Subject: Shelf-lifting drive units for our fulfilment halls

Dear design office,

We run fulfilment halls for the national post. Staff stay at packing tables, and stock comes to them. We are preparing an open tender for driverless battery units that drive under a shelf, lift it and carry it, 1,500 a year.

The shelves exist. They are 900 mm square, and their legs leave a clear opening of 700 x 700 mm. A flat steel plate, 600 mm square, forms the underside, 385 mm above the floor. A full shelf weighs 454 kg (1,000 lb), with its centre up to 1.1 m high and 50 mm off the middle. Lift it by at least 40 mm within 8 s. It must not turn meanwhile, since its neighbours stand 100 mm away. Loaded units travel at 1.3 m/s and turn on the spot.

Position codes lie on the floor every 1,000 mm, and one is under the middle of each shelf. Empty units on neighbouring codes must be able to turn at once. The floor is dry, dusty concrete with grooves and ridges of up to 3 mm.

Our 48 V docks give 20 A. Their head is 30 mm square with two sprung 6 mm pins, 21 mm apart side by side, 263 mm above the floor. The pins reach 50 mm into the unit, and may arrive 3 mm aside and 10 mm high or low. The duty draws 400 W on average, for two hours between charges.

Staff enter the halls, so we need a stop button on each long side, to ISO 13850. With power cut, a loaded unit must stop from full speed within 1.5 m and hold its shelf up. It must see goods in its way, and stop on touch at either end. Two people must be able to set down the shelf of a dead unit and push the unit out.

Our service tables take 125 kg. One person must be able to change batteries and fuses with hand tools, lifting no more than 15 kg at a time. Tender rules ask that bought wear parts be sold by several makers.

Regards,
Hall Equipment, Postal Logistics

## Design

**1. What the shelf and its load ask**

- The shelf presses with 454 × 9.81 = 4,454 N. I limit starts and stops to 0.8 m/s². With the centre 1.1 m high, that shifts the load's line by 0.8/9.81 × 1,100 = 90 mm. With the 50 mm offset it falls up to 140 mm from the axis.
- The leg corners stand 495 mm from the middle, so the unit can spin under a shelf if it stays inside that circle. I make the plan a circle about the lift axis with two flat sides. Over the bumpers it is 824 long and 599 wide.

**2. Lifting without turning the shelf**

- A scissor lift starting at 10° needs 4,454/tan 10° = 25 kN of push, and the pivot shaft between its arms crosses the middle, where a camera must see the shelf's code.
- A plate on a central nut needs guides against rotation, and these must also take the tilting load.
- I use one wide, hollow ball screw. The drive wheels spin the chassis one way while a third motor turns the screw's outer ring the other way at the same rate. The plate rises and stands still, and no guide is needed.
- The lead is 30 mm and the stroke 75 mm, or 2.5 turns. At 186 deg/s that takes 4.8 s, and about 5.9 s with ramps of 1.1 s.
- The pads rise from 362.5 to 437.5 mm, so they pass 22.5 mm under the shelf and lift it by 52.5 mm.

**3. A screw that is also the bearing**

- The balls run on a 238 mm circle in two circuits 37.5 mm apart, and alone carry load and tilt. The inner ring stands on the chassis and holds the ball returns. The outer ring has the long race.
- Steel balls would dent aluminium, and steel rings would weigh 2.9 times as much. I take 92 acetal balls of 15.875 mm in hard-anodised 6061 rings.
- The gothic-arch race has one flank above and one below each ball's centre, so it resists lift-off as well.
- The top casting is a cross with four neoprene pads, 210 to 255 mm from the axis. The load's line at 140 mm stays inside them.

**4. Lift drive**

- Raising the load takes 4,454 × 0.030/2π = 21 N m plus friction. Turning on the spot with the shelf asks more: its inertia is about 454 × (0.9² + 0.9²)/12 = 61 kg m². The 100 N m that I allow at the screw, less those 21, hold it up to 79/61 = 1.3 rad/s².
- A 28-tooth pinion drives 112 teeth of module 3. It is 99 mm tall, so that the 20 mm wide gear climbs along it.
- The pinion is PA6, which runs dry on aluminium. At the gearmotor's rated 46 N m, or 175 N m at the screw, its teeth would see 46,000/42/(20 × 3 × 0.353) = 52 MPa, about where damp nylon yields. I accept it as the wear part, but these teeth also hold the shelf up. So the lift motor's current is cut at 16 × 100/175 = 9.1 A, which gives 100 N m at the screw, and the teeth see 52 × 100/175 = 30 MPa. Whether damp teeth last at that has to be tested.
- The reducer then gives 46 × 100/175 = 26.3 N m. In the nylon its key would press at 26,300/12.5/(20 × 3) = 35 MPa, more than the teeth see and always on the same spot, so a steel hub takes the key.

**5. Keeping the drive wheels on the floor**

- Sprung drive wheels would need about 1.7 kN of spring force for a loaded start at a friction of 0.4. The empty unit weighs 1.1 kN and would be lifted off its castors.
- Instead, a rocker on each side carries a drive wheel behind its pivot and a castor ahead. Driving forward, the castor trails to 294 mm ahead of the axle, and the wheel takes 154/294 = 52% of the pivot's load, empty or full.
- The chassis rests on both pivots, 140 mm ahead of the axis, and on two rear castors. A hard stop brings the load's line just to the pivots, so the 36 kg of batteries go at the rear to hold the tail down.
- Polyurethane buffers limit the rocking before cast stops meet at 3°.

**6. Wheel drive**

- With 4% rolling resistance, each 200 mm wheel needs (564 × 0.8 + 0.04 × 5,533) × 0.1/2 = 34 N m. Motor and 25:1 reducer give 46 N m.
- Speed is 3,100/25 × π × 0.2/60 = 1.3 m/s.
- The wheel sits on the reducer's shaft. Its load of about 1 kN compares with 4 kN rated.
- All three axes use the same gearmotor, with a spring-applied brake.

**7. Energy and docking**

- Four 12 V, 28 Ah lead-acid blocks hold 1,344 Wh. A single 48 V block of that kind would weigh 36 kg; these weigh 9 kg each. Lithium would be lighter, but needs a management unit matched to its pack, and the mass limit allows lead.
- Two upright copper contacts, 15 mm wide, lie 39 mm inside the bumper's face. A diode keeps them dead off the dock.

**8. Seeing, touching and stopping**

- A mast inside the screw holds one camera looking down and one looking up.
- Infrared rangers look out of both ends, and an air-tube bumper crosses each and runs round its corners.
- Each stop button opens two channels, which drop contactor and brakes. Only a separate resume button restores them.
- A rear selector frees the wheel brakes for pushing, or all three brakes for lowering.

**9. Cables and hoses**

Nothing electrical rides on the plate, so no slip ring is needed. Motor and encoder leads cross the rocker pivots in slack loops. The rear shell's loom has a 440 mm loop, so the shell slides off its 320 mm before it is unplugged. Each bumper hose shares its plug with the stop loop or the logic feed, so the unit won't drive with either plug out.

**10. Making 1,500 a year**

- Chassis, rockers, wheels, top casting, ring gear and heat sink: sand-cast A356, machined at the seats. The patterns allow deep ribs and bosses; the shapes need draft and milling stock.
- Screw rings: turned from 6061 tube, race included.
- Shells: vacuum-formed ABS, since injection tools of this size don't suit the volume. Pockets that would lock on the forming plug are separate mouldings, cemented in behind.
- Brackets: laser-cut, bent DC01 sheet.
- Charging port, ball returns, lenses and interface cover: injection moulded.
- Bought: gearmotors, brakes, castors, batteries, balls, bushes, switchgear and sensors.

**11. Assembly and service**

1. Fit brackets, switchgear, camera mast and lift gearmotor to the chassis.
2. Fill the screw with balls on the bench, close it with the returns, and bolt it on as one unit.
3. Fit the pinion and rear castors. Pin on the finished rockers and clip the pins from below.
4. Fit the controller, charging port, fuses and front shell.
5. Strap the batteries down, then wire them with the main switch off.
6. Fit the top casting, and slide the rear shell on last.

Four screws release the rear shell and open the way to main switch, fuses and batteries. The outer batteries lift out. The inner ones are then raised over the rear loom socket and slid to the right from under the arm, since the main switch's stand blocks the left.

**12. Check against the brief**

- Fits the 700 mm opening and passes under 385 mm: met, 599 mm and 362.5 mm.
- Empty neighbours turning at once: met, 176 mm between 824 mm circles.
- Lift of 40 mm in 8 s: met by calculation, 52.5 mm in about 5.9 s.
- Shelf doesn't turn: to be tested. It depends on wheel grip and on matched speeds.
- 454 kg, 50 mm off centre: to be tested. I estimate 69 MPa on the balls at rest. With the offset and a start together, the contact ends just short of the race's edge. The pressure then, the balls' creep under a standing shelf, and wipers, which the race lacks, must be worked out.
- 1.3 m/s: not shown. The sum leaves nothing for sagging batteries, so the motor's speed at their lowest voltage must be worked out, and the ratio lowered if need be. A loaded start needs a friction of about 0.4, or 0.46 with the load's centre 50 mm aft, because it leaves only some 1,700 of 5,533 N on the drive wheels. Dust is the risk; if the treads grip less, starts must be gentler.
- Turning on the spot loaded: met by calculation at 1 rad/s². The screw then needs 61 + 21 = 82 N m of the 100 that the lift motor's limit allows, and the wheels can give 2 × 460 × 0.258 = 237 N m. At rest the drive wheels carry some 37% of the weight, so a friction of 0.4 passes on 0.4 × 0.37 × 5,533 × 0.258 = 211; shelf, unit and rolling ask at most 61 + 10 + 0.04 × 5,533 × 0.41 = 162.
- Grooves and ridges of 3 mm: to be tested. In a groove under both wheels the rockers stay free. On a ridge the tail buffers touch and add wheel load. On a one-sided ridge a rear castor may lift, since the chassis rests on four points.
- Reading the codes: to be tested.
- Docking: to be tested. Pins reach 6 mm from a contact's centre line, and the edge is at 7.5. Up or down they reach 13 mm, and the fixing screws' heads begin at 14.5. If the M5 stud came through the contact, a pin at dead centre would land on its steel head. So the stud is a brass pin, brazed 2 mm deep into the contact's back, and the front is whole there.
- Two hours' work: to be tested. At 75% usable charge it is 1,344 × 0.75/400 = 2.5 h.
- Charging at 20 A: open. That is 0.7 A per Ah, and sealed lead-acid blocks commonly allow about 0.3. We need blocks rated for it, or a lower current from the buyer's docks.
- Stop within 1.5 m: to be tested, estimated at 1.2 m.
- Shelf held up: met by calculation at rest, where the brake gives 0.6 × 25 × 4 = 60 N m against 21. If power is cut in a turn, the shelf's swing may slip this brake; to be tested. So the controller never turns the shelf faster than 1 rad/s: the spare 39 N m then stops it within 1²/(2 × 39/61) = 0.8 rad, in which it sinks 4 mm.
- Stop buttons to ISO 13850: not shown in full. There is one on each side. The standard asks for yellow behind them, so both panels are cut from yellow ABS. The stop circuit's performance level must be worked out, and easy reach proved: under a shelf the heads stand 193 mm inside its edge.
- Seeing goods: to be tested. The two outer rear rangers see only 1 m, and a stop from 1.3 m/s takes 1.2 m. So the controller reverses at no more than 1 m/s, from which the unit stops in 1²/(2 × 0.8) = 0.63 m, plus about 0.1 m of reaction. A loaded unit sweeps the shelf's 900 mm, but the outer rangers look straight ahead, 245 mm off the middle. Angled ones must be added unless their fields reach the edges.
- Stop on touch: to be tested. Bumpers that ended ahead of the corners would span 556 of the shell's 590 mm and leave the outer corners bare. So tubes and grooves run on round the corners to the flat sides, and cover the whole width of 590 + 2 × 4.7 = 599 mm. Whether the tube seats in that tight bend, of 28 mm radius, has to be tried. After a touch at full speed the unit still runs on for about 1.2 m, so the rangers must slow it beforehand.
- Dead unit: to be tested. To lower the shelf, staff may have to turn the unit by hand. With flat batteries, the brakes need a 48 V pack on the charging contacts.
- 125 kg: met at 110 kg, if the harness stays under 15 kg.
- Fuse change: met. All three are bolted to the rear panel, in the open once the rear shell is off. Battery change: to be tested. Each weighs 9 kg, but the straps must come out from under the arm and past the cables above their feet, and the inner batteries past the fuse leads and the loom socket on the right.
- Wear parts from several makers: not shown. Batteries, castors, bushes and fuses have trade sizes, but makers must be named for them, and for balls, brakes, buffers and bumper tubes. Treads and pinions are made to drawing.

design.py (build123d, millimetres) builds the pieces and their assembly, and ends with product, the parts list, where each made piece names the folder of its shop programs. Its other words: bodies: what moves as one, the first standing still; joins: how the copies of a body hold; joints: a tree, each at 0 in the pose drawn; stops: copies that meet at the end of a range; couples: gears, screws, belts and cables; rolls: how it runs on the floor; cables: drawn only; order: each copy with the way it comes from, and how far; show: about six seconds of the product at work; along: threaded on before the wire is fixed; carries: the load of its use; yearly: how many are made in a year; spec: the ratings, loads, sizes and flows of such a product; drives: what moves each axis; tools: tool points with their payload; unit: two parts of one bought reducer or screw. Part 1 of 4:

FILE: design.py
"""Shelf-lifting warehouse drive unit. The origin is on the floor under the lift screw; the front is -x, the left side -y."""
import functools
import math

from build123d import *


def tan(degrees):
    return math.tan(math.radians(degrees))


def polar(r, degrees):
    return r * math.cos(math.radians(degrees)), r * math.sin(math.radians(degrees))


SIDES = (-1, 1)  # left, right

# Shells
LENGTH, WIDTH, SKIRT_Z, CROWN_Z = 815, 590, 35, 342
END_R, WALL, SHELL_DRAFT = LENGTH / 2, 4, 1
BROW_R, BROW_Z, CROWN_R, SHOULDER_R, CORNER_R = 75, 352, 1800, 48, 30
BOWL_Z, BOWL_R, BOWL_SLOPE, BOWL_BLEND, COLLAR_D = 310, 185, 13, 60, 285
SEAM_X, SEAM_GAP = 126, 1
SCOOP_Y, SCOOP_Z, SCOOP_R, SCOOP_FLARE, SCOOP_BLEND = 243, 298, 52, 20, 6
WINDOW_R, WINDOW_TOP = 45, 306
SLOT_PITCH, SLOT_Z, SLOT_W, SLOT_H = 70, 162, 34, 66
SLOT_YS = [(k - 3.5) * SLOT_PITCH for k in range(8)]
OVAL_Z, OVAL_W, OVAL_H = 92, 58, 32
LAMP_Z, LAMP_ANGLE, LAMP_PITCH, LAMP_D = 302, 29, 36, 12
LAMP_US = [(k - 1.5) * LAMP_PITCH for k in range(4)]
BUMPER_Z, BUMPER_W, MOUTH_BLEND = 52, 13, 2.5
GROOVE_R, BEND_R, BEND_Y = END_R - 1.8, CORNER_R - 1.8, WIDTH / 2 - CORNER_R  # the bumper's seat is routed, not formed, and bends round the corners
BEND_X = math.sqrt((END_R - CORNER_R) ** 2 - BEND_Y ** 2)
BEND_ANGLE = math.degrees(math.atan2(BEND_Y, BEND_X))
HOSE_ANGLE, HOSE_D, SPIGOT_L, JET_D, JET_BORE, JET_L, JET_IN = 36, 4, 12, 1.6, 0.15, 16, 10
FRONT_SCREW_ANGLE, FRONT_SCREW_Z, REAR_SCREW_ANGLE, REAR_SCREW_Z, SIDE_SCREW_X, SIDE_SCREW_Z = 19, 96, 20, 147, 116, 160
SLEEVE_D, SLEEVE_HOLE, SLEEVE_RIM_D, SLEEVE_RIM_T = 8, 9, 13, 1
PORT_Z, PORT_W, PORT_H, PORT_R, RECESS_W, RECESS_H = 263, 44, 68, 10, 82, 86

# Top casting
TOP_Z, ARM_R, ARM_W, ARM_TIP_R, WAIST_R, EYE_D = 361, 260, 124, 30, 162, 172
TIP_T, FLANK_Z, TOP_SEAT_R = 10, 326, 124
CAST_WALL, DRAFT, EDGE_BREAK = 7, 1.5, 0.4  # the mill breaks the cut edges of the castings
PAD_IN, PAD_W, PAD_EDGE, PAD_T, PAD_SUNK = 210, 100, 5, 3, 1.5
ARM_TOOLING = [polar(228, 5 + 90 * k) for k in range(4)]  # holes for the milling fixture, under the pads

# Lift screw: one right-hand start
SCREW_D, BALL_D, BALL_R, RING_GAP, LEAD, STROKE = 279, 15.875, 119, 0.75, 30, 75
# The race is a gothic arch with a relieved root. Its flanks run up to 80 degrees, where their edges are broken; under full load a ball's patch ends at 62, in a start at 77.
RACE_R, RACE_PLAY, RACE_ANGLE, RACE_EDGE, ROOT_W, ROOT_DEPTH, ROOT_SIDE = 8.5, 0.05, 40, 0.25, 5.65, 8.1, 0.6
OUTER_Z0, OUTER_Z1, OUTER_BOLT_R = 172, 348, 133
INNER_Z0, INNER_Z1, INNER_BORE, INNER_FLANGE_D, INNER_FLANGE_T, INNER_BOLT_R, REGISTER = 248, 350, 214, 184, 8, 99, 3
BOLT_ANGLES = [22.5 + 45 * k for k in range(8)]
INNER_BOLTS = [polar(INNER_BOLT_R, 90 * k + s * 25) for k in range(4) for s in SIDES]  # a key passes the ball returns
DOWEL_D, DOWEL_L, DOWEL_IN, DOWEL_SLIP = 5, 16, 10, 5.2
INNER_DOWEL, OUTER_DOWEL = polar(INNER_BOLT_R, 270), polar(OUTER_BOLT_R, 90)
RETURNS = [(0, 284), (90, 284 + 1.25 * LEAD)]  # angle and height of the two ball returns
LIP_END, LIP_DEEP, LIP_CUTTER = 1.5, 7.5, 10  # where the race runs out of the inner ring, its lip is milled back to a blunt end
RETURN_W, RETURN_H, RETURN_BACK, RETURN_R, RETURN_WALL, RETURN_DIVE, RETURN_CORNER, RETURN_PLAY = 56, 48, 97.5, BALL_R - 0.25, 2, 7.6, 5.5, 0.1
RETURN_RAMP, RETURN_EARS, RETURN_SCREWS, CIRCUIT_BALLS = 21, (77, 12), [(s * 34, 0) for s in SIDES], 46
LUG_T, LUG_W, LUG_TIP, LUG_ANGLES = 8, 20, 111.5, (173, 187)
STOP_ASIDE, STOP_R, STOP_ZS, STOP_FLAT = 16.5, 106.5, (168, 241), 7
HOME_ANGLE, HOME_R, HOME_WALL, HOME_PAD = 183.5, LUG_TIP - 1.5, 11, 13  # the pad is as wide as a 17 mm socket

# Lift gears, 4:1
MODULE, GEAR_TEETH, PINION_TEETH, BACKLASH = 3, 112, 28, 0.25
GEAR_SEAT_D, GEAR_PLAY, GEAR_HUB_D, GEAR_Z, GEAR_HUB_H, GEAR_W = 277, 0.1, 293, 185, 16, 20
GEAR_SCREW_ANGLES, GEAR_THREAD_L = [15, 75, 255, 315], 10  # between the turns of the race
GEAR_TOOLING = [polar(155.5, 90 * k + 45) for k in range(4)]
PINION_ANGLE, PINION_Z, PINION_H, HUB_D, HUB_EYE = 158.5, 199, 99, 54, 31
PINION_WEB, PINION_SLEEVE_L, PINION_HOLE = 9.8, 10, SLEEVE_D + 0.3  # the screws seat on the sleeves, and the nylon may swell
HUB_SCREWS, HUB_THREAD_L = [polar(21, 45 + 90 * k) for k in range(4)], 14
PINION_AT = polar(MODULE * (GEAR_TEETH + PINION_TEETH) / 2, PINION_ANGLE)

RATIO, BOX_W, BOX_R, BOX_L, BOX_OFFSET, BOX_PILOT, BOX_BOLTS = 25, 80, 42, 70, 15, 45, 48
SHAFT_D, SHAFT_SHOULDER, SHAFT_L, HUB_L, KEY_W, KEY_L, KEYWAY, HUB_WASHER_T = 25, 18, 33, 34, 8, 28, 15.8, 6
MOTOR_D, MOTOR_L, MOTOR_BOLTS, MOTOR_FLANGE, ENCODER_D, ENCODER_L, BRAKE_L, BRAKE_PCD = 76, 110, 64, 8, 56, 16, 29, 48
MOTOR_SHAFT, MOTOR_SHAFT_L, MOTOR_PILOT, TAIL_D, TAIL_L, QUILL_D, CROWN_D, HEAD_SUNK = 14, 28, 50, 8, 41, 24, 60, 3.5
TAIL_FLAT, DISC_HUB_L = 1, TAIL_L - BRAKE_L

# Wheels, rockers and castors
WHEEL_D, WHEEL_W, TREAD_T, TRACK, NAVE_D, NAVE_Z, NAVE_T, WEB_Z = 200, 50, 12, 516, 70, 19, 9, 35
AXLE_Z, WHEEL_Y = WHEEL_D / 2, (TRACK - WHEEL_W) / 2
CHEEK_Y, CHEEK_T, CHEEK_HALF, CHEEK_TOP = 218, 12, 46, 146
HUB_Z = CHEEK_Y + SHAFT_SHOULDER - WHEEL_Y
PIVOT_X, PIVOT_Z, PIN_D, PIN_PLAY, PIN_END, SWING, BELLY_Z = -140, 55, 20, 0.05, 6, 3, 36
LUG_YS, BUSH_D, BUSH_L, BUSH_FLANGE, END_PLAY = (23, 40, 112, 130), 26, 20, 3, 0.1
BARREL_YS = (LUG_YS[1] + BUSH_FLANGE + END_PLAY, LUG_YS[2] - BUSH_FLANGE - END_PLAY)
CASTOR_X, CASTOR_Y, CASTOR_H, CASTOR_D, CASTOR_TRAIL, CASTOR_BOSS_D, CASTOR_BOSS_Z = 318, 80, 100, 75, 24, 18, 115
CASTOR_PLATE, CASTOR_PLATE_T, CASTOR_HOLES = (60, 92), 6, [(a * 22.25, b * 38.1) for a in SIDES for b in SIDES]  # top plate 2 3/8 x 3 5/8 in
ARM_TOP, SPAR_X, SPAR_W = 135, PIVOT_X - 26, 30
ROCKER_TOOLING = [(x, y) for x in (-160, -70) for y in (155, 195)]
NOSE_POST, NOSE_BUFFER, NOSE_GAP = (-218, 126), (32, 13.5, 12), 1.5  # a buffer's diameter, bore and length
TAIL_POST, TAIL_BUFFER, TAIL_GAP = (131, 215), (25, 10.5, 40), 1

# Chassis
DECK_Z, RIB_Z, BEAM_Z, RIB_T = 110, 84, 58, 8
UNDER_Z = DECK_Z - CAST_WALL
SPINE_Y, TRAY_X, TRAY_Y, TRAY_R, END_SEAT_R = 133, 105, 281, 390, 402.1
NOSE_Y, CROSS_RIB_XS, CROSS_BEAM_Y, TAIL_PAD_Z, NOTCH_X, NOTCH_Y = 26, (PIVOT_X - 15, PIVOT_X + 23), 195, 98, 348, 18
LIFT_PAD_Z, FLOOR_EYE_D, TURRET_R, TURRET_TOP = 113, 100, 111, INNER_Z0 + REGISTER
CABLE_HOLE = (225, 135, 22)  # angle, height and diameter in the turret
POSTS, POST_Z, POST_D, LUG_HALF = [(-266, s * 47) for s in SIDES], 152, 22, 21

# Batteries, 12 V 28 Ah blocks with M5 terminals
BATTERY_L, BATTERY_W, BATTERY_H, BATTERY_Z, TERMINAL_X, TERMINAL_Y, TERMINAL_DROP = 166, 125, 175, CASTOR_BOSS_Z, -71, 42, 8
BATTERIES, KERB_PLAY = [(206, -192), (261, -64), (261, 64), (206, 192)], 2
STRAP_XS, STRAP_W, STRAP_T, STRAP_Y, STRAP_SCREW_Y, FOAM_T, FOAM_FITTED = (222, 258), 28, 2, 256, 270, 6, 4.2
STRAP_SCREWS, STRAP_PAD_D, STRAP_PAD_Z = [(x, s * STRAP_SCREW_Y) for x in STRAP_XS for s in SIDES], 18, 99

# Switchgear and harness
SWITCHGEAR = CONTACTOR_AT, DIODE_AT = (146, 58), (146, -58)
SWITCHGEAR_EARS, CONTACTOR_STUDS, DIODE_STUDS, STUD_Z = 76, (-16, 16), (-20, 0, 20), 148
SWITCH_AT, SWITCH_W, SWITCH_H, SWITCH_EARS, KNOB_D, KNOB_H = (304, -172, 245), 52, 20, 66, 50, 16
FUSE_YS, FUSE_Z, FUSE_EARS, FUSE_STUD, FUSE_H = (-55, 55, 80), 255, 56, 15, 21  # MIDI fuses, studs 30 apart
LOOM_AT, REAR_LOOM_AT, LOOM_SIZE, LOOM_H, LOOM_EARS = (158, 267), (310, 162), (36, 22), 30, 48
MOUNT_H, MOUNT_Z, MOUNT_XS, MOUNT_DROP = 4.5, 235, (-88, -160, -230), 37
REAR_MOUNTS, MOUNT_SAG = [(31, 240), (31, 70), (15, 70)], 0.1  # angle and height on the rear shell's curved wall
PALM_W, PALM_T, CRIMP_D, CRIMP_REACH = 9.5, 1.7, 5.5, 18.25  # ring terminal 6 mm2, M5
LOOP_D, LOOP_WALL, LOOP_REACH, LOOP_LEGS = 14, 2.3, 16, 1.8  # cable clamp
DECK_CLIPS = [(128, -112, 0), (128, 112, 0), (-148, -91, 90)]  # screw, and the way the legs point
GROMMET_RS = (TURRET_R - 11.9, TURRET_R - 0.1)

# Sheet brackets
SHEET_T, CLINCH_D = 3, 8.7
OUTRIGGER_X, OUTRIGGER_W, OUTRIGGER_Y, SHELF_Z, SHELF_Y, SHELF_EARS = -SIDE_SCREW_X, 36, 128, 183, 205, 104
OUTRIGGER_SCREWS = [(OUTRIGGER_X + d, s * 112) for s in SIDES for d in (-10, 10)]
STAY_W, STAY_SCREWS = 20, [(SIDE_SCREW_X, s * y) for s in SIDES for y in (238, 260)]
PANEL_X, PANEL_TOP, PANEL_HALF, STEM_TOP, STEM_HALF, PANEL_SCREWS = 366, 302, 95, 214, 56, [(378, s * 46) for s in SIDES]
STAND_W, STAND_SCREWS = 44, [(SWITCH_AT[0] + 13, SWITCH_AT[1] + s * 8) for s in SIDES]
MAST_X, MAST_W, MAST_TOP, MAST_SCREWS = 78, 70, 290, [(x, s * 26) for x in (-52, 52) for s in SIDES]
DECK_M5 = [*OUTRIGGER_SCREWS, *STAY_SCREWS, *PANEL_SCREWS, *MAST_SCREWS, *[(x, y + s * SWITCHGEAR_EARS / 2) for x, y in SWITCHGEAR for s in SIDES],
           *[(LOOM_AT[0] + s * LOOM_EARS / 2, LOOM_AT[1]) for s in SIDES], *[(REAR_LOOM_AT[0], REAR_LOOM_AT[1] + s * LOOM_EARS / 2) for s in SIDES], *STAND_SCREWS, *[c[:2] for c in DECK_CLIPS]]

# Sensors, lamps, buttons and charging port
MOULD_WALL, MOULD_FILLET, SHUT_OFF, PILOT_D = 2.5, 1.2, 4, 2.3  # steel shuts on steel at 4 degrees
RANGER_W, RANGER_L, RANGER_DEEP, FLAT_DEEP, RANGER_EARS, EAR_BACK, EAR_T = 24, 55, 16, 4, 84, 4, 2
LENS_R, LAMP_FACE_R, LENS_L, LENS_W, LENS_BOSS = 378, 399, 132, 22, 7
BUTTON_PANEL_T, BUTTON_D, BUTTON_PITCH, BUTTON_DROP, BUTTON_TRAVEL, BARREL_D, BARREL_L = 5, 19, 27, 10, 2.5, 12, 40
CAP_D, BEZEL_H, MUSHROOM_D, MUSHROOM_H, SELECTOR_H = 14.5, 2, 24, 18, 10
PORT_DEEP, PORT_FLOOR, PORT_SCREW_Y, CONTACT_L, CONTACT_W, CONTACT_T, CONTACT_V, CONTACT_SCREW = 12, 3, 33, 54, 15, 4, 10.5, 19
STUD_NUT_H, STUD_SPACER_L, STUD_WAY_D, STUD_IN, STUD_L = 4.7, 12, 13, 2, 22

# Controller and boards
SINK_X, SINK_L, SINK_H, SINK_T, FOOT_T, FIN_H, FIN_FROM = -288, 300, 140, 6, 12, 18, -34
FIN_US = [14 * k for k in range(-2, 3)] + [s * (66 + 14 * k) for s in SIDES for k in range(6)]
BOARD_T, STANDOFF_H, COVER_H, COVER_T, FET_H, GAP_PAD_T, LEDGE_H, LEDGE_VS = 1.6, 12, 45, 1, 4.4, 2, 6, (-2, 38)
COVER_HOLES = [(a * 143, b * 58) for a in SIDES for b in SIDES]
STAGE_US, PHASE_PITCH, FET_VS = (-86, 0, 86), 20, (9, 28)
MAIN_SIZE, PROCESSOR_SIZE, CAMERA_SIZE, IMAGE_SIZE, INTERFACE_SIZE, LAMP_BOARD_SIZE = (270, 120), (96, 56), (56, 56), (60, 90), (82, 40), (126, LENS_W)
PROCESSOR_AT, PROCESSOR_HOLES = (86, -31), [(a * 43, b * 23) for a in SIDES for b in SIDES]
STACKED_HOLES = [(PROCESSOR_AT[0] + u, PROCESSOR_AT[1] + v) for u, v in PROCESSOR_HOLES]
MAIN_HOLES = [(u, v) for u in (-129, -43) for v in (-54, -8)] + [(u, 54) for u in (-129, -43, 43, 129)]
CAMERA_HOLES, IMAGE_HOLES = ([(a * (w / 2 - 5), b * (h / 2 - 5)) for a in SIDES for b in SIDES] for w, h in (CAMERA_SIZE, IMAGE_SIZE))
INTERFACE_HOLES, IMAGE_Z, CASE_L, CASE_W, CASE_H = [(s * 36, 0) for s in SIDES], 205, 90, 50, 46
SOCKET_V, SUPPLY_V, STACK_U, JACK_U, JACK_V, JACK_PEGS = -52, 24, -41, 37, 9.65, 11.43
SOCKETS = {"right encoder": -116, "logic": -103, "contactor": -92, "right brake": -81.5, "stop": -67.7, "sensor bus": -52.5,
           "lift brake": -32, "left brake": -21, "home": -8, "lift encoder": 8, "left encoder": 26}
TOP_SOCKETS = {"front lamps": -116, "rear shell": 58}
HOSE_PORTS, HOSE_PORT_H, FRONT_PLUG_U, RADIO_SUPPLY = [(22, 4), (-22, -4)], 9, -18, (28, 24)
RADIO_H, SMA_H, SMA_DEEP, ANTENNAS = 26, 9, 6, [(s * 30, 0) for s in SIDES]

PITCH = {3: 0.5, 4: 0.7, 5: 0.8, 6: 1, 8: 1.25, 10: 1.5, 12: 1.75}
TAP_DRILL = {3: 2.5, 4: 3.3, 5: 4.2, 6: 5, 8: 6.8, 10: 8.5, 12: 10.2}
CLEAR = {3: 3.4, 4: 4.5, 5: 5.5, 6: 6.6, 8: 9, 10: 11}
ON, UNDER = (Align.CENTER, Align.CENTER, Align.MIN), (Align.CENTER, Align.CENTER, Align.MAX)


# ---- Features that several pieces share

def tapered(outline, z0, z1, edge=0.0, draft=DRAFT):
    """The outline drawn from z0 to z1, narrowing by the draft, with its far edges rounded."""
    with BuildPart() as body:
        with BuildSketch(Plane.XY.offset(z0)):
            add(outline)
        extrude(amount=abs(z1 - z0), taper=draft)
        if edge:
            fillet(body.edges().group_by(Axis.Z)[-1], edge)
    return body.part if z1 > z0 else body.part.mirror(Plane.XY.offset(z0))


def blends(part, edge):
    """Whether the faces at an edge run smoothly into each other."""
    normals = [face.normal_at(edge @ 0.5) for face in part.faces() if edge in face.edges()]
    return normals[0].get_angle(normals[-1]) < 20


def discs(d, places=((0, 0),)):
    with BuildSketch() as outline:
        with Locations(*places):
            Circle(d / 2)
    return outline.sketch


def strips(*corners, r=3):
    """Rounded rectangles, each x0, x1, y0, y1."""
    with BuildSketch() as outline:
        for x0, x1, y0, y1 in corners:
            with Locations(((x0 + x1) / 2, (y0 + y1) / 2)):
                RectangleRounded(abs(x1 - x0), abs(y1 - y0), r)
    return outline.sketch


def both_sides(*corners):
    return [(x0, x1, s * y0, s * y1) for x0, x1, y0, y1 in corners for s in SIDES]


def rounded(points, r):
    with BuildSketch() as outline:
        Polygon(*points, align=None)
        fillet(outline.vertices(), r)
    return outline.sketch


@functools.cache
def tapped(d, depth):
    """A blind thread below z = 0, with the tap drill's run-on."""
    with BuildPart() as hole:
        with Locations((0, 0, 2)):
            Cylinder(d / 2, depth + 2, align=UNDER)
        Cylinder(TAP_DRILL[d] / 2, depth + 2 * PITCH[d], align=UNDER)
    return hole.part


@functools.cache
def countersunk(d, depth):
    """Clearance hole and seat of an ISO 10642 screw whose head ends at z = 0."""
    with BuildPart() as hole:
        Cylinder(CLEAR[d] / 2, depth, align=UNDER)
        with Locations((0, 0, 1)):
            Cone(0, 1.12 * d + 1, 1.12 * d + 1, align=UNDER)
    return hole.part


def turned(*points):
    """A profile of radii and heights, revolved."""
    with BuildPart() as body:
        with BuildSketch(Plane.XZ):
            Polygon(*points, align=None)
        revolve(axis=Axis.Z)
    return body.part


def folded(points, width, t):
    """A strip bent along a centre line in YZ, with inside radii of one thickness."""
    with BuildPart() as strip:
        with BuildSketch(Plane.YZ):
            for side in (Side.LEFT, Side.RIGHT):
                with BuildLine():
                    FilletPolyline(*points, radius=1.5 * t)
                    offset(amount=t / 2, side=side)
                make_face()
        extrude(amount=width / 2, both=True)
    return strip.part


def plate(size, t, holes=(), d=3.2, r=3):
    with BuildPart() as flat:
        with BuildSketch():
            RectangleRounded(*size, r)
            if holes:
                add(discs(d, holes), mode=Mode.SUBTRACT)
        extrude(amount=t)
    return flat.part


def rods(d, z0, z1, places=((0, 0),)):
    with BuildPart() as bars:
        extrude(Plane.XY.offset(z0) * discs(d, places), amount=z1 - z0)
    return bars.part


def square(pitch):
    return [(a * pitch / 2, b * pitch / 2) for a in SIDES for b in SIDES]


def gear_outline(teeth):
    """Involute spur teeth of 20 degrees, one on +x."""
    pitch = MODULE * teeth / 2
    base, root, tip = polar(pitch, 20)[0], pitch - 1.25 * MODULE, pitch + MODULE
    involute = lambda r: math.sqrt((r / base) ** 2 - 1) - math.acos(base / r)
    half = lambda r: math.degrees((math.pi * MODULE / 2 - BACKLASH) / (2 * pitch) + involute(pitch) - involute(max(r, base)))
    start = max(base, root)
    with BuildSketch() as outline:
        edges = []
        for k in range(teeth):
            at = lambda r, s, n=k: polar(r, 360 * n / teeth + s * half(r))
            for s in SIDES:
                edges.append(Edge.make_three_point_arc(at(start, s), at(pitch, s), at(tip, s)))
                if start > root:
                    edges.append(Edge.make_line(at(root, s), at(start, s)))
            edges += [Edge.make_line(at(tip, -1), at(tip, 1)), Edge.make_line(at(root, 1), at(root, -1, k + 1))]
        make_face(edges)
    return outline.sketch


# ---- Shells

def wall_in(z):
    """How far the drafted walls have leant in at height z."""
    return (z - SKIRT_Z) * tan(SHELL_DRAFT)


def facing(angle, z, r=0.0, rise=0.0):
    """A plane at radius r whose normal points outward at that angle about the lift axis, and up by rise; its y is up."""
    (x, y), (flat, up) = polar(1, angle), polar(1, rise)
    return Plane((r * x, r * y, z), x_dir=(-y, x, 0), z_dir=(x * flat, y * flat, up))


def end_seat(angle, z):
    return facing(angle, z, END_R - wall_in(z), SHELL_DRAFT)


def side_seat(x, side, z=SIDE_SCREW_Z):
    seat = facing(90 * side, z, WIDTH / 2 - wall_in(z), SHELL_DRAFT)
    return Plane(seat.origin + Vector(x, 0, 0), seat.x_dir, seat.z_dir)


FRONT_SEATS = [end_seat(180 - s * FRONT_SCREW_ANGLE, FRONT_SCREW_Z) for s in SIDES]
REAR_SEATS = [end_seat(s * REAR_SCREW_ANGLE, REAR_SCREW_Z) for s in SIDES]
SIDE_SEATS = [side_seat(x, s) for x in (-SIDE_SCREW_X, SIDE_SCREW_X) for s in SIDES]
JET_SEATS, HOSE_SEATS = ([facing(s * a, BUMPER_Z, GROOVE_R) for a in (180 - HOSE_ANGLE, HOSE_ANGLE)] for s in SIDES)
LAMP_PLANES = [facing(end - s * LAMP_ANGLE, LAMP_Z) for end in (180, 0) for s in SIDES]


@functools.cache
def drum(inset):
    """The round body that gives both ends their curve and brow."""
    low, top = SKIRT_Z - 20 - inset, BROW_Z - inset
    with BuildPart() as body:
        with BuildSketch(Plane.XZ) as profile:
            Polygon((0, low), (END_R - inset - wall_in(low), low), (END_R - inset - wall_in(top), top), (0, top), align=None)
            fillet(profile.vertices().group_by(Axis.Y)[-1].sort_by(Axis.X)[-1], BROW_R - inset)
        revolve(axis=Axis.Z)
    return body.part.rotate(Axis.Z, 90)


def scoop(side, inset):
    """The flared U that holds a button panel."""
    grown = inset / math.cos(math.radians(SCOOP_FLARE))
    with BuildPart() as body:
        for y in (SCOOP_Y - inset, WIDTH / 2 + 10):
            r = SCOOP_R + grown + (y - SCOOP_Y) * tan(SCOOP_FLARE)
            (u, v), rise = polar(r, -5), 70
            with BuildSketch(facing(90 * side, SCOOP_Z, y)):
                with BuildLine():
                    ThreePointArc((-u, v), (0, -r), (u, v))
                    Polyline((u, v), (u + rise * tan(5), v + rise), (-u - rise * tan(5), v + rise), (-u, v))
                make_face()
        loft(ruled=True)
        back = body.faces().sort_by(Axis((0, 0, 0), (0, side, 0)))[0]
        fillet(back.edges().sort_by(Axis.Z)[:-1], WALL + inset)
    return body.part


@functools.cache
def skin(inset):
    """The whole outer form, or the same form inset."""
    low, half = SKIRT_Z - 10 - inset, WIDTH / 2 - inset
    with BuildPart() as body:
        with BuildSketch(Plane.YZ) as section:
            Polygon(*[(s * (half - wall_in(z)), z) for s, z in ((-1, low), (1, low), (1, BROW_Z), (-1, BROW_Z))], align=None)
            with Locations((0, CROWN_Z - CROWN_R)):
                Circle(CROWN_R - inset, mode=Mode.INTERSECT)
            fillet(section.vertices().group_by(Axis.Y)[-1], SHOULDER_R - inset)
        extrude(amount=LENGTH, both=True)
        add(drum(inset), mode=Mode.INTERSECT)
        ends = body.faces().filter_by(lambda f: abs(f.center().X) > BOWL_R)
        flanks = body.faces().filter_by(lambda f: abs(f.center().X) < BOWL_R and f.center().Z > SKIRT_Z)
        fillet([e for e in ends.edges() if e in flanks.edges()], CORNER_R - inset)
        with BuildSketch(Plane.YZ) as bowl:
            foot, floor, run = BOWL_R + inset * tan(BOWL_SLOPE / 2), BOWL_Z - inset, END_R - BOWL_R
            Polygon((0, floor), (foot, floor), (foot + run, floor + run * tan(BOWL_SLOPE)), (0, floor + run * tan(BOWL_SLOPE)), align=None)
            fillet(bowl.vertices().group_by(Axis.Y)[0].sort_by(Axis.X)[-1], BOWL_BLEND + inset)
        revolve(axis=Axis.Z, mode=Mode.SUBTRACT)
        slope = body.faces().filter_by(GeomType.CONE).sort_by(Axis.Z)[-1]
        rest = [f for f in body.faces() if f != slope and f.bounding_box().max.Z > floor + 5]
        fillet([e for e in slope.edges() if any(e in f.edges() for f in rest)], CORNER_R - inset)
        for side in SIDES:
            add(scoop(side, inset), mode=Mode.SUBTRACT)
            fillet(body.edges(Select.NEW), SCOOP_BLEND + WALL - inset)
    return body.part


@functools.cache
def bumper_grooves():
    """Routed round both ends and their corners, as far as the flat sides."""
    with BuildPart() as grooves:
        with BuildSketch(Plane.XZ):
            with Locations(*[(s * END_R, BUMPER_Z) for s in SIDES]):
                SlotCenterToCenter(2 * (END_R - BEND_X + 1), BUMPER_W + 1)
        extrude(amount=WIDTH, both=True)
        with BuildSketch() as seat:
            Circle(GROOVE_R)
            Rectangle(LENGTH, 2 * (BEND_Y + BEND_R), mode=Mode.INTERSECT)
            fillet(seat.vertices().filter_by(lambda v: abs(v.Y) > 1), BEND_R)
        extrude(amount=2 * BUMPER_Z, both=True, mode=Mode.SUBTRACT)
    return grooves.part


def shell_blank(x0, x1):
    """The formed wall between x0 and x1, with the opening for the screw and the bumper's groove."""
    with BuildPart() as shell:
        add(skin(0))
        add(skin(WALL), mode=Mode.SUBTRACT)
        with Locations((x0, 0, SKIRT_Z)):
            Box(x1 - x0, LENGTH, BROW_Z, align=(Align.MIN, Align.CENTER, Align.MIN), mode=Mode.INTERSECT)
        Cylinder(COLLAR_D / 2, 2 * BROW_Z, rotation=(0, 0, 90), mode=Mode.SUBTRACT)
        add(bumper_grooves(), mode=Mode.SUBTRACT)
    return shell.part


def window_outline(more=0):
    with BuildSketch() as window:
        Circle(WINDOW_R + more)
        split(bisect_by=Plane.XZ.offset(SCOOP_Z - WINDOW_TOP - more))
        fillet(window.vertices().group_by(Axis.Y)[-1], 6 + more)
    return window.sketch


def mouths():
    """The slots and the oval of either end, in y and z."""
    with BuildSketch() as outline:
        with Locations([(y, SLOT_Z) for y in SLOT_YS]):
            SlotOverall(SLOT_H, SLOT_W, rotation=90)
        with Locations((0, OVAL_Z)):
            SlotOverall(OVAL_W, OVAL_H)
    return outline.sketch


def recess_outline(more=0):
    w, h = RECESS_W / 2 + more, RECESS_H / 2 + more
    return strips((-w, w, PORT_Z - h, PORT_Z + h), r=PORT_R + more)


def pierced(blank, way, openings, lamps, seats):
    """A shell with its blended openings and its holes; way is -1 for the front, 1 for the rear."""
    with BuildPart() as shell:
        add(blank)
        with BuildSketch(Plane.YZ.offset(way * ARM_R)):
            add(openings)
        extrude(amount=way * END_R, mode=Mode.SUBTRACT)
        fillet(shell.edges(Select.NEW).filter_by(lambda e: not drum(1).is_inside(e @ 0.5)), MOUTH_BLEND)
        with BuildSketch(*[p.offset(END_R) for p in lamps]):
            with Locations([(u, 0) for u in LAMP_US]):
                Circle(LAMP_D / 2)
        extrude(amount=-30, mode=Mode.SUBTRACT)
        with BuildSketch(*seats):
            Circle(SLEEVE_HOLE / 2)
        extrude(amount=2 * WALL, both=True, mode=Mode.SUBTRACT)
    return shell.part


def make_front_shell():
    with BuildPart() as shell:
        add(pierced(shell_blank(-LENGTH, SEAM_X), -1, mouths(), LAMP_PLANES[:2], [*FRONT_SEATS, *SIDE_SEATS, HOSE_SEATS[0], JET_SEATS[0]]))
        with BuildSketch(*[facing(90 * s, SCOOP_Z, SCOOP_Y + 1) for s in SIDES]):
            add(window_outline())
        extrude(amount=-WALL - 2, mode=Mode.SUBTRACT)
    return shell.part


def make_rear_shell():
    return pierced(shell_blank(SEAM_X + SEAM_GAP, LENGTH), 1, [mouths(), recess_outline()], LAMP_PLANES[2:], [*REAR_SEATS, HOSE_SEATS[1], JET_SEATS[1]])


def cross_outline(inset):
    """Four round-ended arms with a hollow arc between each two."""
    corner = Vector(math.sqrt(ARM_R ** 2 - ARM_W ** 2 / 4), ARM_W / 2)
    along = corner.dot(Vector(*polar(1, 45)))
    centre = (ARM_R ** 2 - WAIST_R ** 2) / (2 * (along - WAIST_R))
    with BuildSketch() as outline:
        Circle(ARM_R - inset)
        with PolarLocations(centre, 4, 45):
            Circle(centre - WAIST_R + inset, mode=Mode.SUBTRACT)
        fillet(outline.vertices().filter_by(lambda v: min(abs(v.X), abs(v.Y)) > 1 and math.hypot(v.X, v.Y) > WAIST_R + 20), ARM_TIP_R - inset)
    return outline.sketch


# ---- Lift

RETURN_PLANES = [facing(angle, z) for angle, z in RETURNS]
RETURN_HALF_ANGLE = math.degrees(math.asin(RETURN_W / 2 / BALL_R))
RETURN_RISE = LEAD * (0.5 - RETURN_HALF_ANGLE / 360)
RETURN_BEND = ((RETURN_W / 2) ** 2 + RETURN_RISE ** 2) / (2 * RETURN_RISE)
RACE_Z = RETURNS[0][1] - LEAD / 2  # where the race crosses +x
ARCH = polar(RACE_R - BALL_D / 2 - RACE_PLAY, RACE_ANGLE)  # each flank's centre lies this far past the ball's, across and along the axis
FLANK_DEPTHS = RING_GAP + RACE_EDGE, ROOT_DEPTH / 2, ROOT_DEPTH - ROOT_SIDE
GEAR_SEATS, GEAR_THREADS = ([facing(a, GEAR_Z + GEAR_HUB_H / 2, d / 2) for a in GEAR_SCREW_ANGLES] for d in (GEAR_HUB_D, GEAR_SEAT_D))


def race_half(depth):
    """Half the race's width, that far from the balls' circle."""
    return math.sqrt(RACE_R ** 2 - (depth + ARCH[0]) ** 2) - ARCH[1]


def race(way, z0, z1):
    """The turns of the ball race from z0 to z1: way is 1 in the outer ring, -1 in the inner."""
    half = race_half(FLANK_DEPTHS[0]) + FLANK_DEPTHS[0]
    with BuildPart() as turn:
        with BuildSketch(Plane.XZ):
            with BuildLine():
                for s in SIDES:
                    flank = ThreePointArc(*[(BALL_R + way * depth, s * race_half(depth)) for depth in FLANK_DEPTHS])
                    Line((BALL_R, s * half), flank @ 0)
                    Line(flank @ 1, (BALL_R + way * ROOT_DEPTH, s * ROOT_W / 2))
                for r, h in ((BALL_R, half), (BALL_R + way * ROOT_DEPTH, ROOT_W / 2)):
                    Line((r, -h), (r, h))
            make_face()
        helix = Edge.make_helix(LEAD, LEAD, BALL_R)
        sweep(path=Wire([helix.trim(k / 13, (k + 1) / 13) for k in range(13)]), is_frenet=True)
    first, last = math.floor((z0 - half - RACE_Z) / LEAD), math.ceil((z1 + half - RACE_Z) / LEAD)
    return [Pos(0, 0, RACE_Z + k * LEAD) * turn.part for k in range(first, last)]


def return_path(u):
    """A ball's centre in the return, u along the ring: an S over one lead that dives under the outer ring's land."""
    run = max(RETURN_W / 2 - abs(u), 0)
    aside = RETURN_BEND - math.sqrt(RETURN_BEND ** 2 - run ** 2)
    dive = RETURN_DIVE * math.sin(min(run / RETURN_RAMP, 1) * math.pi / 2) ** 1.5
    return Vector(u, -math.copysign(RETURN_RISE - aside, u), math.sqrt((BALL_R - dive) ** 2 - u * u))


def ball_places():
    """The balls of both circuits, evenly spaced along race and return."""
    way = [return_path(RETURN_W * (k / 200 - 0.5)) for k in range(200)]
    for k in range(721):
        angle = RETURN_HALF_ANGLE + k * (180 - RETURN_HALF_ANGLE) / 360
        w, u = polar(BALL_R, angle)
        way.append(Vector(u, LEAD * (angle / 360 - 0.5), w))
    loop = Wire.make_polygon(way[:-1])
    return [plane.from_local_coords(loop @ (k / CIRCUIT_BALLS)) for plane in RETURN_PLANES for k in range(CIRCUIT_BALLS)]


def return_channel(r):
    """A round-bottomed trough of radius r along the return's path."""
    with BuildPart() as trough:
        for u in range(-RETURN_W // 2 - 4, RETURN_W // 2 + 5, 4):
            along = return_path(u + 0.1) - return_path(u - 0.1)
            with BuildSketch(Plane(return_path(u), x_dir=(-along.Y, along.X, 0), z_dir=(along.X, along.Y, 0))):
                with BuildLine():
                    (a, b), rise = polar(r, -3), 12
                    ThreePointArc((-a, b), (0, -r * along.length / math.hypot(along.X, along.Y)), (a, b))
                    Polyline((a, b), (a + rise * tan(3), b + rise), (-a - rise * tan(3), b + rise), (-a, b))
                make_face()
        loft()
    return trough.part


def return_outline(play=0.0):
    return strips((-RETURN_W / 2 - play, RETURN_W / 2 + play, -RETURN_H / 2 - play, RETURN_H / 2 + play), r=RETURN_CORNER + play)


TROUGH_R = BALL_D / 2 + 0.35


def return_block(inset):
    with BuildPart() as block:
        add(tapered(return_outline(-inset), RETURN_BACK, BALL_R, draft=0.6))
        Cylinder(RETURN_R - inset, 2 * RETURN_H, rotation=(90, 0, 0), mode=Mode.INTERSECT)
    return block.part


def return_hollow():
    """The cored room behind the trough, its corners rounded."""
    with BuildPart() as hollow:
        add(return_block(RETURN_WALL))
        add(return_channel(TROUGH_R + RETURN_WALL), mode=Mode.SUBTRACT)
        corners = hollow.edges().filter_by(lambda e: min(v.Z for v in e.vertices()) > RETURN_BACK + 1)
        fillet([e for e in corners if not blends(hollow.part, e)], MOULD_FILLET)
    return hollow.part


def make_ball_return():
    """Goes in from the inner ring's bore, and so shuts the window through which the balls are filled."""
    with BuildPart() as piece:
        with Locations((0, 0, RETURN_BACK)):
            add(plate(RETURN_EARS, BALL_D, RETURN_SCREWS, CLEAR[3]))
        Cylinder(INNER_BORE / 2, RETURN_H, rotation=(90, 0, 0), mode=Mode.INTERSECT)
        add(return_block(0))
        add([return_hollow(), return_channel(TROUGH_R)], mode=Mode.SUBTRACT)
    return piece.part


def lip_path(z, way):
    """The cutter's arc along the root, as far as the race's lip is too thin at the end face z: way is 1 at the top, -1 at the bottom."""
    angle = lambda inside: 360 * (z - way * inside - RACE_Z) / LEAD
    thick, gone, r = race_half(FLANK_DEPTHS[0]) + RACE_EDGE + LIP_END, ROOT_W / 2, BALL_R - ROOT_DEPTH - RACE_EDGE + LIP_CUTTER / 2
    return Edge.make_three_point_arc(*[polar(r, angle(inside)) for inside in (gone, (thick + gone) / 2, thick)])


def make_inner_ring():
    r, bore, flange, seat = BALL_R - RING_GAP, INNER_BORE / 2, INNER_FLANGE_D / 2, TURRET_TOP + INNER_FLANGE_T
    with BuildPart() as ring:
        add(turned((bore + 0.5, INNER_Z0), (r, INNER_Z0), (r, INNER_Z1 - 0.5), (r - 0.5, INNER_Z1), (bore, INNER_Z1), (bore, seat), (flange, seat),
                   (flange, TURRET_TOP), (bore, TURRET_TOP), (bore, INNER_Z0 + 0.5)), rotation=(0, 0, 225))
        for turn in race(-1, INNER_Z0, INNER_Z1):
            add(turn, mode=Mode.SUBTRACT)
        for z, way in zip((INNER_Z0, INNER_Z1), SIDES):
            with BuildSketch(Plane.XY.offset(z)):
                SlotArc(lip_path(z, way), LIP_CUTTER)
            extrude(amount=-way * LIP_DEEP, mode=Mode.SUBTRACT)
        for plane in RETURN_PLANES:
            with BuildSketch(plane.offset(RETURN_BACK)):
                add([return_outline(RETURN_PLAY), discs(3, RETURN_SCREWS)])
            extrude(amount=BALL_R - RETURN_BACK, mode=Mode.SUBTRACT)
        with Locations([(x, y, seat) for x, y in INNER_BOLTS]):
            Hole(CLEAR[6] / 2, INNER_FLANGE_T)
        add(rods(DOWEL_SLIP, TURRET_TOP, seat, [INNER_DOWEL]), mode=Mode.SUBTRACT)
    return ring.part


def make_outer_ring():
    bore, r, seat, shoulder = BALL_R + RING_GAP, SCREW_D / 2, (GEAR_SEAT_D - GEAR_PLAY) / 2, GEAR_Z + GEAR_HUB_H + GEAR_W
    with BuildPart() as ring:
        add(turned((bore, OUTER_Z0 + 1), (bore + 1, OUTER_Z0), (seat, OUTER_Z0), (seat, shoulder), (r, shoulder), (r, OUTER_Z1 - 0.5), (r - 0.5, OUTER_Z1),
                   (bore + 1, OUTER_Z1), (bore, OUTER_Z1 - 1)), rotation=(0, 0, 45))
        for turn in race(1, OUTER_Z0, OUTER_Z1):
            add(turn, mode=Mode.SUBTRACT)
        with Locations(*[Pos(*polar(OUTER_BOLT_R, a), OUTER_Z1) for a in BOLT_ANGLES], *[Pos(*polar(OUTER_BOLT_R, a), OUTER_Z0) * Rot(180, 0, 0) for a in LUG_ANGLES]):
            add(tapped(6, 14), mode=Mode.SUBTRACT)
        with Locations(GEAR_THREADS):
            add(tapped(5, GEAR_THREAD_L), mode=Mode.SUBTRACT)
        add(rods(DOWEL_D, OUTER_Z1 - DOWEL_IN, OUTER_Z1, [OUTER_DOWEL]), mode=Mode.SUBTRACT)
    return ring.part


def make_ring_gear():
    with BuildPart() as gear:
        extrude(Plane.XY.offset(GEAR_Z + GEAR_HUB_H) * gear_outline(GEAR_TEETH), amount=GEAR_W)
        with Locations((0, 0, GEAR_Z)):
            Cylinder(GEAR_HUB_D / 2, GEAR_HUB_H, align=ON)
            Hole(GEAR_SEAT_D / 2)
        chamfer(gear.edges().group_by(Axis.Z)[-1].sort_by(SortBy.LENGTH)[-1], 0.5)
        add(rods(CLEAR[6], GEAR_Z, OUTER_Z1, GEAR_TOOLING), mode=Mode.SUBTRACT)
        with Locations(GEAR_SEATS):
            add(countersunk(5, 9), mode=Mode.SUBTRACT)
    return gear.part


def shaft_bore():
    with BuildSketch() as bore:
        Circle(SHAFT_D / 2)
        Rectangle(KEYWAY, KEY_W, align=(Align.MIN, Align.CENTER))
    return bore.sketch


PINION_FLOOR = LIFT_PAD_Z + BOX_W + SHAFT_SHOULDER + HUB_L - PINION_Z


def make_pinion():
    """As tall as gear and stroke together, so that the gear climbs along it."""
    with BuildPart() as pinion:
        extrude(gear_outline(PINION_TEETH), amount=PINION_H)
        add([rods(HUB_D, 0, PINION_FLOOR), rods(HUB_D, PINION_FLOOR + PINION_WEB, PINION_H)], mode=Mode.SUBTRACT)
        add([rods(HUB_EYE, 0, PINION_H), rods(PINION_HOLE, 0, PINION_H, HUB_SCREWS)], mode=Mode.SUBTRACT)
    return pinion.part


def make_pinion_hub():
    """Takes the key's pressure, which neither the nylon pinion nor the cast wheels would bear."""
    bore, r = SHAFT_D / 2, HUB_D / 2 - 0.05
    with BuildPart() as hub:
        add(turned((bore, 0.5), (bore + 0.5, 0), (r, 0), (r, HUB_L - 1), (r - 1, HUB_L), (bore, HUB_L)))
        extrude(shaft_bore(), amount=HUB_L, mode=Mode.SUBTRACT)
        with Locations([(x, y, HUB_L) for x, y in HUB_SCREWS]):
            add(tapped(6, HUB_THREAD_L), mode=Mode.SUBTRACT)
    return hub.part


def make_stop_lug():
    """Turns with the outer ring and meets a screw head on the turret at each end of the helix; it is also the home switch's flag."""
    with BuildPart() as lug:
        with BuildSketch(Plane.XY.offset(OUTER_Z0)) as outline:
            with Locations((1 - OUTER_BOLT_R, 0)):
                Rectangle(21, 54)
            with Locations((-LUG_TIP, 0)):
                Rectangle(LUG_W, LUG_W, align=(Align.MAX, Align.CENTER))
            fillet(outline.vertices().group_by(Axis.X)[0] + outline.vertices().group_by(Axis.X)[1], 4)
        extrude(amount=-LUG_T)
        with Locations([Pos(*polar(OUTER_BOLT_R, a), OUTER_Z0 - LUG_T) * Rot(180, 0, 0) for a in LUG_ANGLES]):
            add(countersunk(6, LUG_T), mode=Mode.SUBTRACT)
    return lug.part


def pad_outline(play=0.0):
    with BuildSketch() as outline:
        with Locations((PAD_IN - play, 0)):
            Rectangle(ARM_R, PAD_W + 2 * play, align=(Align.MIN, Align.CENTER))
        Circle(ARM_R - PAD_EDGE + play, mode=Mode.INTERSECT)
        fillet(outline.vertices().filter_by(lambda v: abs(v.Y) > 1), 18 + play)
    return outline.sketch


def make_grip_pad():
    with BuildPart() as pad:
        extrude(Plane.XY.offset(TOP_Z - PAD_SUNK) * pad_outline(), amount=PAD_T)
    return pad.part


def top_casting():
    """The cross as it leaves the sand: a deck with a flank all round, a hub ring, and a rib under each arm."""
    under = TOP_Z - CAST_WALL
    with BuildPart() as cross:
        add(tapered(cross_outline(0), TOP_Z, FLANK_Z))
        with BuildSketch(mode=Mode.PRIVATE) as hollows:
            add(cross_outline(CAST_WALL))
            Circle(WAIST_R - 4, mode=Mode.SUBTRACT)
            with PolarLocations(0, 2, angular_range=180):
                Rectangle(2 * ARM_R, CAST_WALL - 1, mode=Mode.SUBTRACT)
            fillet([v for v in hollows.vertices() if min(abs(v.X), abs(v.Y)) < CAST_WALL or math.hypot(v.X, v.Y) < WAIST_R + 2], 6)
        add(tapered(hollows.sketch, FLANK_Z, under, 3), mode=Mode.SUBTRACT)
        add(turned((WAIST_R + 6, FLANK_Z - 1), (ARM_R - 14, TOP_Z - TIP_T - 1), (END_R, TOP_Z - TIP_T - 1), (END_R, FLANK_Z - 1)), mode=Mode.SUBTRACT)
        add(tapered(discs(SCREW_D - 3), FLANK_Z, OUTER_Z1 - 2, 3), mode=Mode.SUBTRACT)
        add(tapered(discs(2 * TOP_SEAT_R), OUTER_Z1 - 2, under, 3), mode=Mode.SUBTRACT)
        add(tapered(discs(EYE_D - 4), under, TOP_Z), mode=Mode.SUBTRACT)
    return cross.part


def make_top_casting():
    with BuildPart() as cross:
        add(top_casting())
        Hole(EYE_D / 2, TOP_Z)
        Hole(SCREW_D / 2 + 0.05, OUTER_Z1)
        with BuildSketch(Plane.XY.offset(TOP_Z)):
            with PolarLocations(0, 4):
                add(pad_outline(0.2))
        extrude(amount=-PAD_SUNK, mode=Mode.SUBTRACT)
        with Locations([(*polar(OUTER_BOLT_R, a), TOP_Z - 0.3) for a in BOLT_ANGLES]):
            add(countersunk(6, TOP_Z - OUTER_Z1), mode=Mode.SUBTRACT)
        add([rods(CLEAR[6], FLANK_Z, TOP_Z, ARM_TOOLING), rods(DOWEL_SLIP, OUTER_Z1, OUTER_Z1 + DOWEL_L - DOWEL_IN + 1, [OUTER_DOWEL])], mode=Mode.SUBTRACT)
    return cross.part



REAR_CASTORS, FRONT_CASTOR = [(CASTOR_X, s * CASTOR_Y) for s in SIDES], [(-CASTOR_X, CASTOR_Y)]
LIFT_BOLTS = [(PINION_AT[0] + x, PINION_AT[1] + y) for x, y in square(BOX_BOLTS)]
STOP_SEATS = [Plane((s * STOP_R, STOP_ASIDE, z), z_dir=(s, 0, 0)) for s, z in zip(SIDES, STOP_ZS)]
HOME_SEAT = facing(HOME_ANGLE, STOP_ZS[0], HOME_R, -1)  # square to the drafted pad under its nut
HOME_PAD_R = HOME_R - HOME_WALL - (STOP_ZS[0] - DECK_Z) * tan(1)
REAR_POST_R = END_R - wall_in(UNDER_Z) - WALL - SHEET_T


def castor_seats(places, more):
    w, h = (v / 2 + more for v in CASTOR_PLATE)
    return strips(*[(x - w, x + w, y - h, y + h) for x, y in places], r=8 + more)


def castor_bolts(places):
    return [(x + u, y + v) for x, y in places for u, v in CASTOR_HOLES]


def chassis_outline():
    """Bumper bow, nose, spine and battery tray, which is notched for the selector."""
    half = [(-373, 85), (-383, 118), (-373, 146), (-359, 146), (-359, NOSE_Y), (-280, NOSE_Y), (-280, 54), (-224, SPINE_Y), (TRAY_X, SPINE_Y), (TRAY_X, TRAY_Y),
            (END_R, TRAY_Y), (END_R, NOTCH_Y), (NOTCH_X, NOTCH_Y)]
    with BuildSketch() as outline:
        Polygon(*[(x, -y) for x, y in half], *half[::-1], align=None)
        with BuildSketch(mode=Mode.SUBTRACT):
            Rectangle(LENGTH, LENGTH, align=(Align.MIN, Align.CENTER))
            Circle(TRAY_R, mode=Mode.SUBTRACT)
        fillet(outline.vertices().filter_by(lambda v: abs(v.Y) > 1), 7)
    return outline.sketch


def chassis_pockets():
    """The bays between the ribs under the deck."""
    edge, rim, nose, (first, second) = SPINE_Y - RIB_T, TRAY_Y - CAST_WALL, NOSE_Y - RIB_T, CROSS_RIB_XS
    paired = [[(TRAY_X + RIB_T, SPINE_Y), (230, SPINE_Y), (230, rim), (TRAY_X + RIB_T, rim)],
              [(238, 158), (346, 158), (318, 210), (265, rim), (238, rim)],
              [(238, 4), (NOTCH_X - RIB_T, 4), (NOTCH_X - RIB_T, NOTCH_Y + RIB_T), (377, NOTCH_Y + RIB_T), (373, 70), (366, 105), (349, 150), (238, 150)]]
    middle = [[(-272, -51), (-220, -edge), (first - 5, -edge), (first - 5, edge), (-220, edge), (-272, 51)]]
    with BuildSketch() as bays:
        for points in middle + paired + [[(x, -y) for x, y in p[::-1]] for p in paired]:
            add(rounded(points, 6))
        add(strips((-358, -280, -nose, nose), (first + 5, second - 4, -edge, edge), (second + 4, TRAY_X, -edge, edge), (TRAY_X + RIB_T, 230, -edge, edge), r=6))
    return bays.sketch

def chassis_casting():
    """Parted at the deck's underside: ribs and pivot lugs hang below it, turret, pads and kerbs stand on it."""
    with BuildPart() as chassis:
        add(tapered(chassis_outline(), UNDER_Z, DECK_Z))
        add(tapered(chassis_outline(), UNDER_Z, RIB_Z))
        add(tapered(chassis_pockets(), RIB_Z, UNDER_Z, 3), mode=Mode.SUBTRACT)
        with Locations([Rot(0, 0, 180 + s * FRONT_SCREW_ANGLE) for s in SIDES]):  # bosses and posts for the shells' end screws
            add([tapered(strips((END_SEAT_R - 21, END_SEAT_R, -10, 10)), UNDER_Z, z) for z in (DECK_Z, RIB_Z)])
        with Locations([Rot(0, 0, s * REAR_SCREW_ANGLE) for s in SIDES]):
            add([tapered(strips((REAR_POST_R - 22, REAR_POST_R, -8.5, 8.5)), UNDER_Z, z, draft=SHELL_DRAFT) for z in (REAR_SCREW_Z + 9, RIB_Z)])
        for side in SIDES:  # pads for the rockers' buffers, and the beams that carry them
            add([tapered(discs(d, [(x, side * y)]), UNDER_Z, z) for (x, y), d, z in ((NOSE_POST, 34, DECK_Z), (NOSE_POST, 34, RIB_Z), (TAIL_POST, 40, TAIL_PAD_Z))])
        add(tapered(strips(*both_sides((NOSE_POST[0], PIVOT_X, LUG_YS[2] - 2, SPINE_Y - 1))), UNDER_Z, RIB_Z))
        add(tapered(strips((TRAY_X + 0.5, TRAY_X + RIB_T + 1.5, -CROSS_BEAM_Y, CROSS_BEAM_Y)), UNDER_Z, BEAM_Z + 3, 2, 1))
        add(tapered(strips(*both_sides((PIVOT_X, 236, SPINE_Y - RIB_T - 1.5, SPINE_Y - 0.5))), UNDER_Z, BEAM_Z, 2, 1))  # side beams
        add(tapered(strips(*both_sides((PIVOT_X - LUG_HALF, PIVOT_X + LUG_HALF, LUG_YS[0] - 3, LUG_YS[1] + 3), (PIVOT_X - LUG_HALF, PIVOT_X + LUG_HALF, LUG_YS[2] - 3, SPINE_Y - 0.5)), r=4), UNDER_Z, BELLY_Z, draft=1))
        add(tapered(castor_seats(REAR_CASTORS, 1), UNDER_Z, CASTOR_H - 2))
        add(tapered(discs(STRAP_PAD_D, STRAP_SCREWS), UNDER_Z, STRAP_PAD_Z))
        add(tapered(discs(2 * TURRET_R), DECK_Z, TURRET_TOP + 2, draft=1) - tapered(discs(2 * TURRET_R - 18), TURRET_TOP + 2, DECK_Z, draft=1))
        add(tapered(discs(21, [*INNER_BOLTS, *[(s * (INNER_BOLT_R - 2), STOP_ASIDE) for s in SIDES], INNER_DOWEL]), DECK_Z, TURRET_TOP + 2, draft=1))
        fillet(chassis.edges().filter_by(GeomType.CIRCLE).filter_by(lambda e: abs(e.radius - TURRET_R) < 0.01), 4)
        add(tapered(strips((HOME_PAD_R, HOME_PAD_R + RIB_T, -HOME_PAD, HOME_PAD), r=2), DECK_Z, STOP_ZS[0] + HOME_PAD, draft=1), rotation=(0, 0, HOME_ANGLE))
        add([tapered(discs(d, places), DECK_Z, z) for d, places, z in ((2 * BOX_R, [PINION_AT], LIFT_PAD_Z + 2), (POST_D, POSTS, POST_Z + 2), (CASTOR_BOSS_D, castor_bolts(REAR_CASTORS), CASTOR_BOSS_Z))])
        with Locations(BATTERIES):  # two rails and two kerbs for each battery
            add([tapered(strips(*both_sides((-70, 70, 42, 50))), DECK_Z, BATTERY_Z),
                 tapered(strips(*[(s * (BATTERY_L / 2 + KERB_PLAY), s * (BATTERY_L / 2 + KERB_PLAY + CAST_WALL), -12, 12) for s in SIDES]), DECK_Z, BATTERY_Z + 8, 2)])
        add(tapered(discs(FLOOR_EYE_D), DECK_Z, UNDER_Z), mode=Mode.SUBTRACT)
        add(tapered(discs(BOX_PILOT - 5, [PINION_AT]), LIFT_PAD_Z + 2, UNDER_Z), mode=Mode.SUBTRACT)
    return chassis.part


END_THREADS = [p.offset(-WALL) for p in FRONT_SEATS] + [p.offset(-WALL - SHEET_T) for p in REAR_SEATS]
LUG_FACE_Z = PIVOT_Z + 22  # the pivot lugs are milled to width up to here
GATE_Y, GATE_L = SPINE_Y - 0.4, 90  # the flat where the runner is milled off


def make_chassis():
    with BuildPart() as chassis:
        add(chassis_casting())
        for d, places, z in ((2 * TURRET_R, [(0, 0)], TURRET_TOP), (2 * BOX_R + 1, [PINION_AT], LIFT_PAD_Z), (POST_D + 2, POSTS, POST_Z)):
            extrude(Plane.XY.offset(z) * discs(d, places), amount=3, mode=Mode.SUBTRACT)
        extrude(Plane.XY.offset(CASTOR_H) * castor_seats(REAR_CASTORS, 2), amount=-3, mode=Mode.SUBTRACT)
        extrude(Plane.XY.offset(INNER_Z0 - 0.5) * (discs(2 * TURRET_R) - discs(INNER_BORE - 0.1)), amount=5, mode=Mode.SUBTRACT)
        with BuildSketch(Plane.XY.offset(LUG_FACE_Z)):
            with Locations([(PIVOT_X, s * (y + way * 10)) for s in SIDES for y, way in zip(LUG_YS, SIDES * 2)]):
                SlotCenterToCenter(44, 20)
        extrude(amount=-LUG_FACE_Z, mode=Mode.SUBTRACT)
        with BuildSketch(Plane((0, GATE_Y + 10, DECK_Z + 1))):
            SlotCenterToCenter(GATE_L, 20)
        extrude(amount=-DECK_Z, mode=Mode.SUBTRACT)
        with Locations((PIVOT_X, 0, PIVOT_Z)):
            Cylinder(PIN_D / 2, 2 * SPINE_Y, rotation=(90, 0, 0), mode=Mode.SUBTRACT)
        with Locations((*PINION_AT, DECK_Z)):
            Hole(BOX_PILOT / 2, 10)
        with Locations([Pos(x, y, UNDER_Z) * Rot(180, 0, 0) for x, y in LIFT_BOLTS]):
            CounterBoreHole(CLEAR[8] / 2, 7, 0.5, 15)
        with Locations([(x, y, DECK_Z) for x, y in DECK_M5]):
            add(tapped(5, CAST_WALL + 2), mode=Mode.SUBTRACT)
        with Locations([(x, y, DECK_Z) for x, y in castor_bolts(REAR_CASTORS)]):
            Hole(4, 15)
        add(rods(DOWEL_D, TURRET_TOP - DOWEL_IN, TURRET_TOP, [INNER_DOWEL]), mode=Mode.SUBTRACT)
        with Locations(*[(x, y, TURRET_TOP) for x, y in INNER_BOLTS], *[(x, y, DECK_Z) for x, y in STRAP_SCREWS], *END_THREADS):
            add(tapped(6, 14), mode=Mode.SUBTRACT)
        with Locations([(x, y, POST_Z) for x, y in POSTS]):
            add(tapped(8, 16), mode=Mode.SUBTRACT)
        with Locations(STOP_SEATS):
            Hole(4, 25)
        for side, z in zip(SIDES, STOP_ZS):
            with BuildSketch(Plane((side * (STOP_R + 10), STOP_ASIDE + STOP_FLAT, z - STOP_FLAT))):
                SlotCenterToCenter(4 * STOP_FLAT, 20, rotation=90)
            extrude(amount=TURRET_TOP, mode=Mode.SUBTRACT)
        with Locations(HOME_SEAT):
            Hole(6, 15)
        with Locations(facing(*CABLE_HOLE[:2], TURRET_R)):
            Hole(CABLE_HOLE[2] / 2, 20)
    return chassis.part


ROCKER_WALL_X, TAIL_X, BARREL_HALF = -246, 114, PIVOT_Z - BELLY_Z + 1
TAIL_Z = RIB_Z - (TRAY_X + RIB_T - PIVOT_X) * tan(SWING)
NOSE_POST_Z = RIB_Z - (PIVOT_X - NOSE_POST[0] + 6) * tan(SWING)
NOSE_SEAT_Z, TAIL_SEAT_Z = RIB_Z - NOSE_GAP - NOSE_BUFFER[2], TAIL_PAD_Z - TAIL_GAP - TAIL_BUFFER[2]
ARM_OUTLINE = [(ROCKER_WALL_X + 10, 160), (ROCKER_WALL_X + 10, 228), (-266, 228), (-350, 128), (-350, 32), (-286, 32), (-286, 64)]
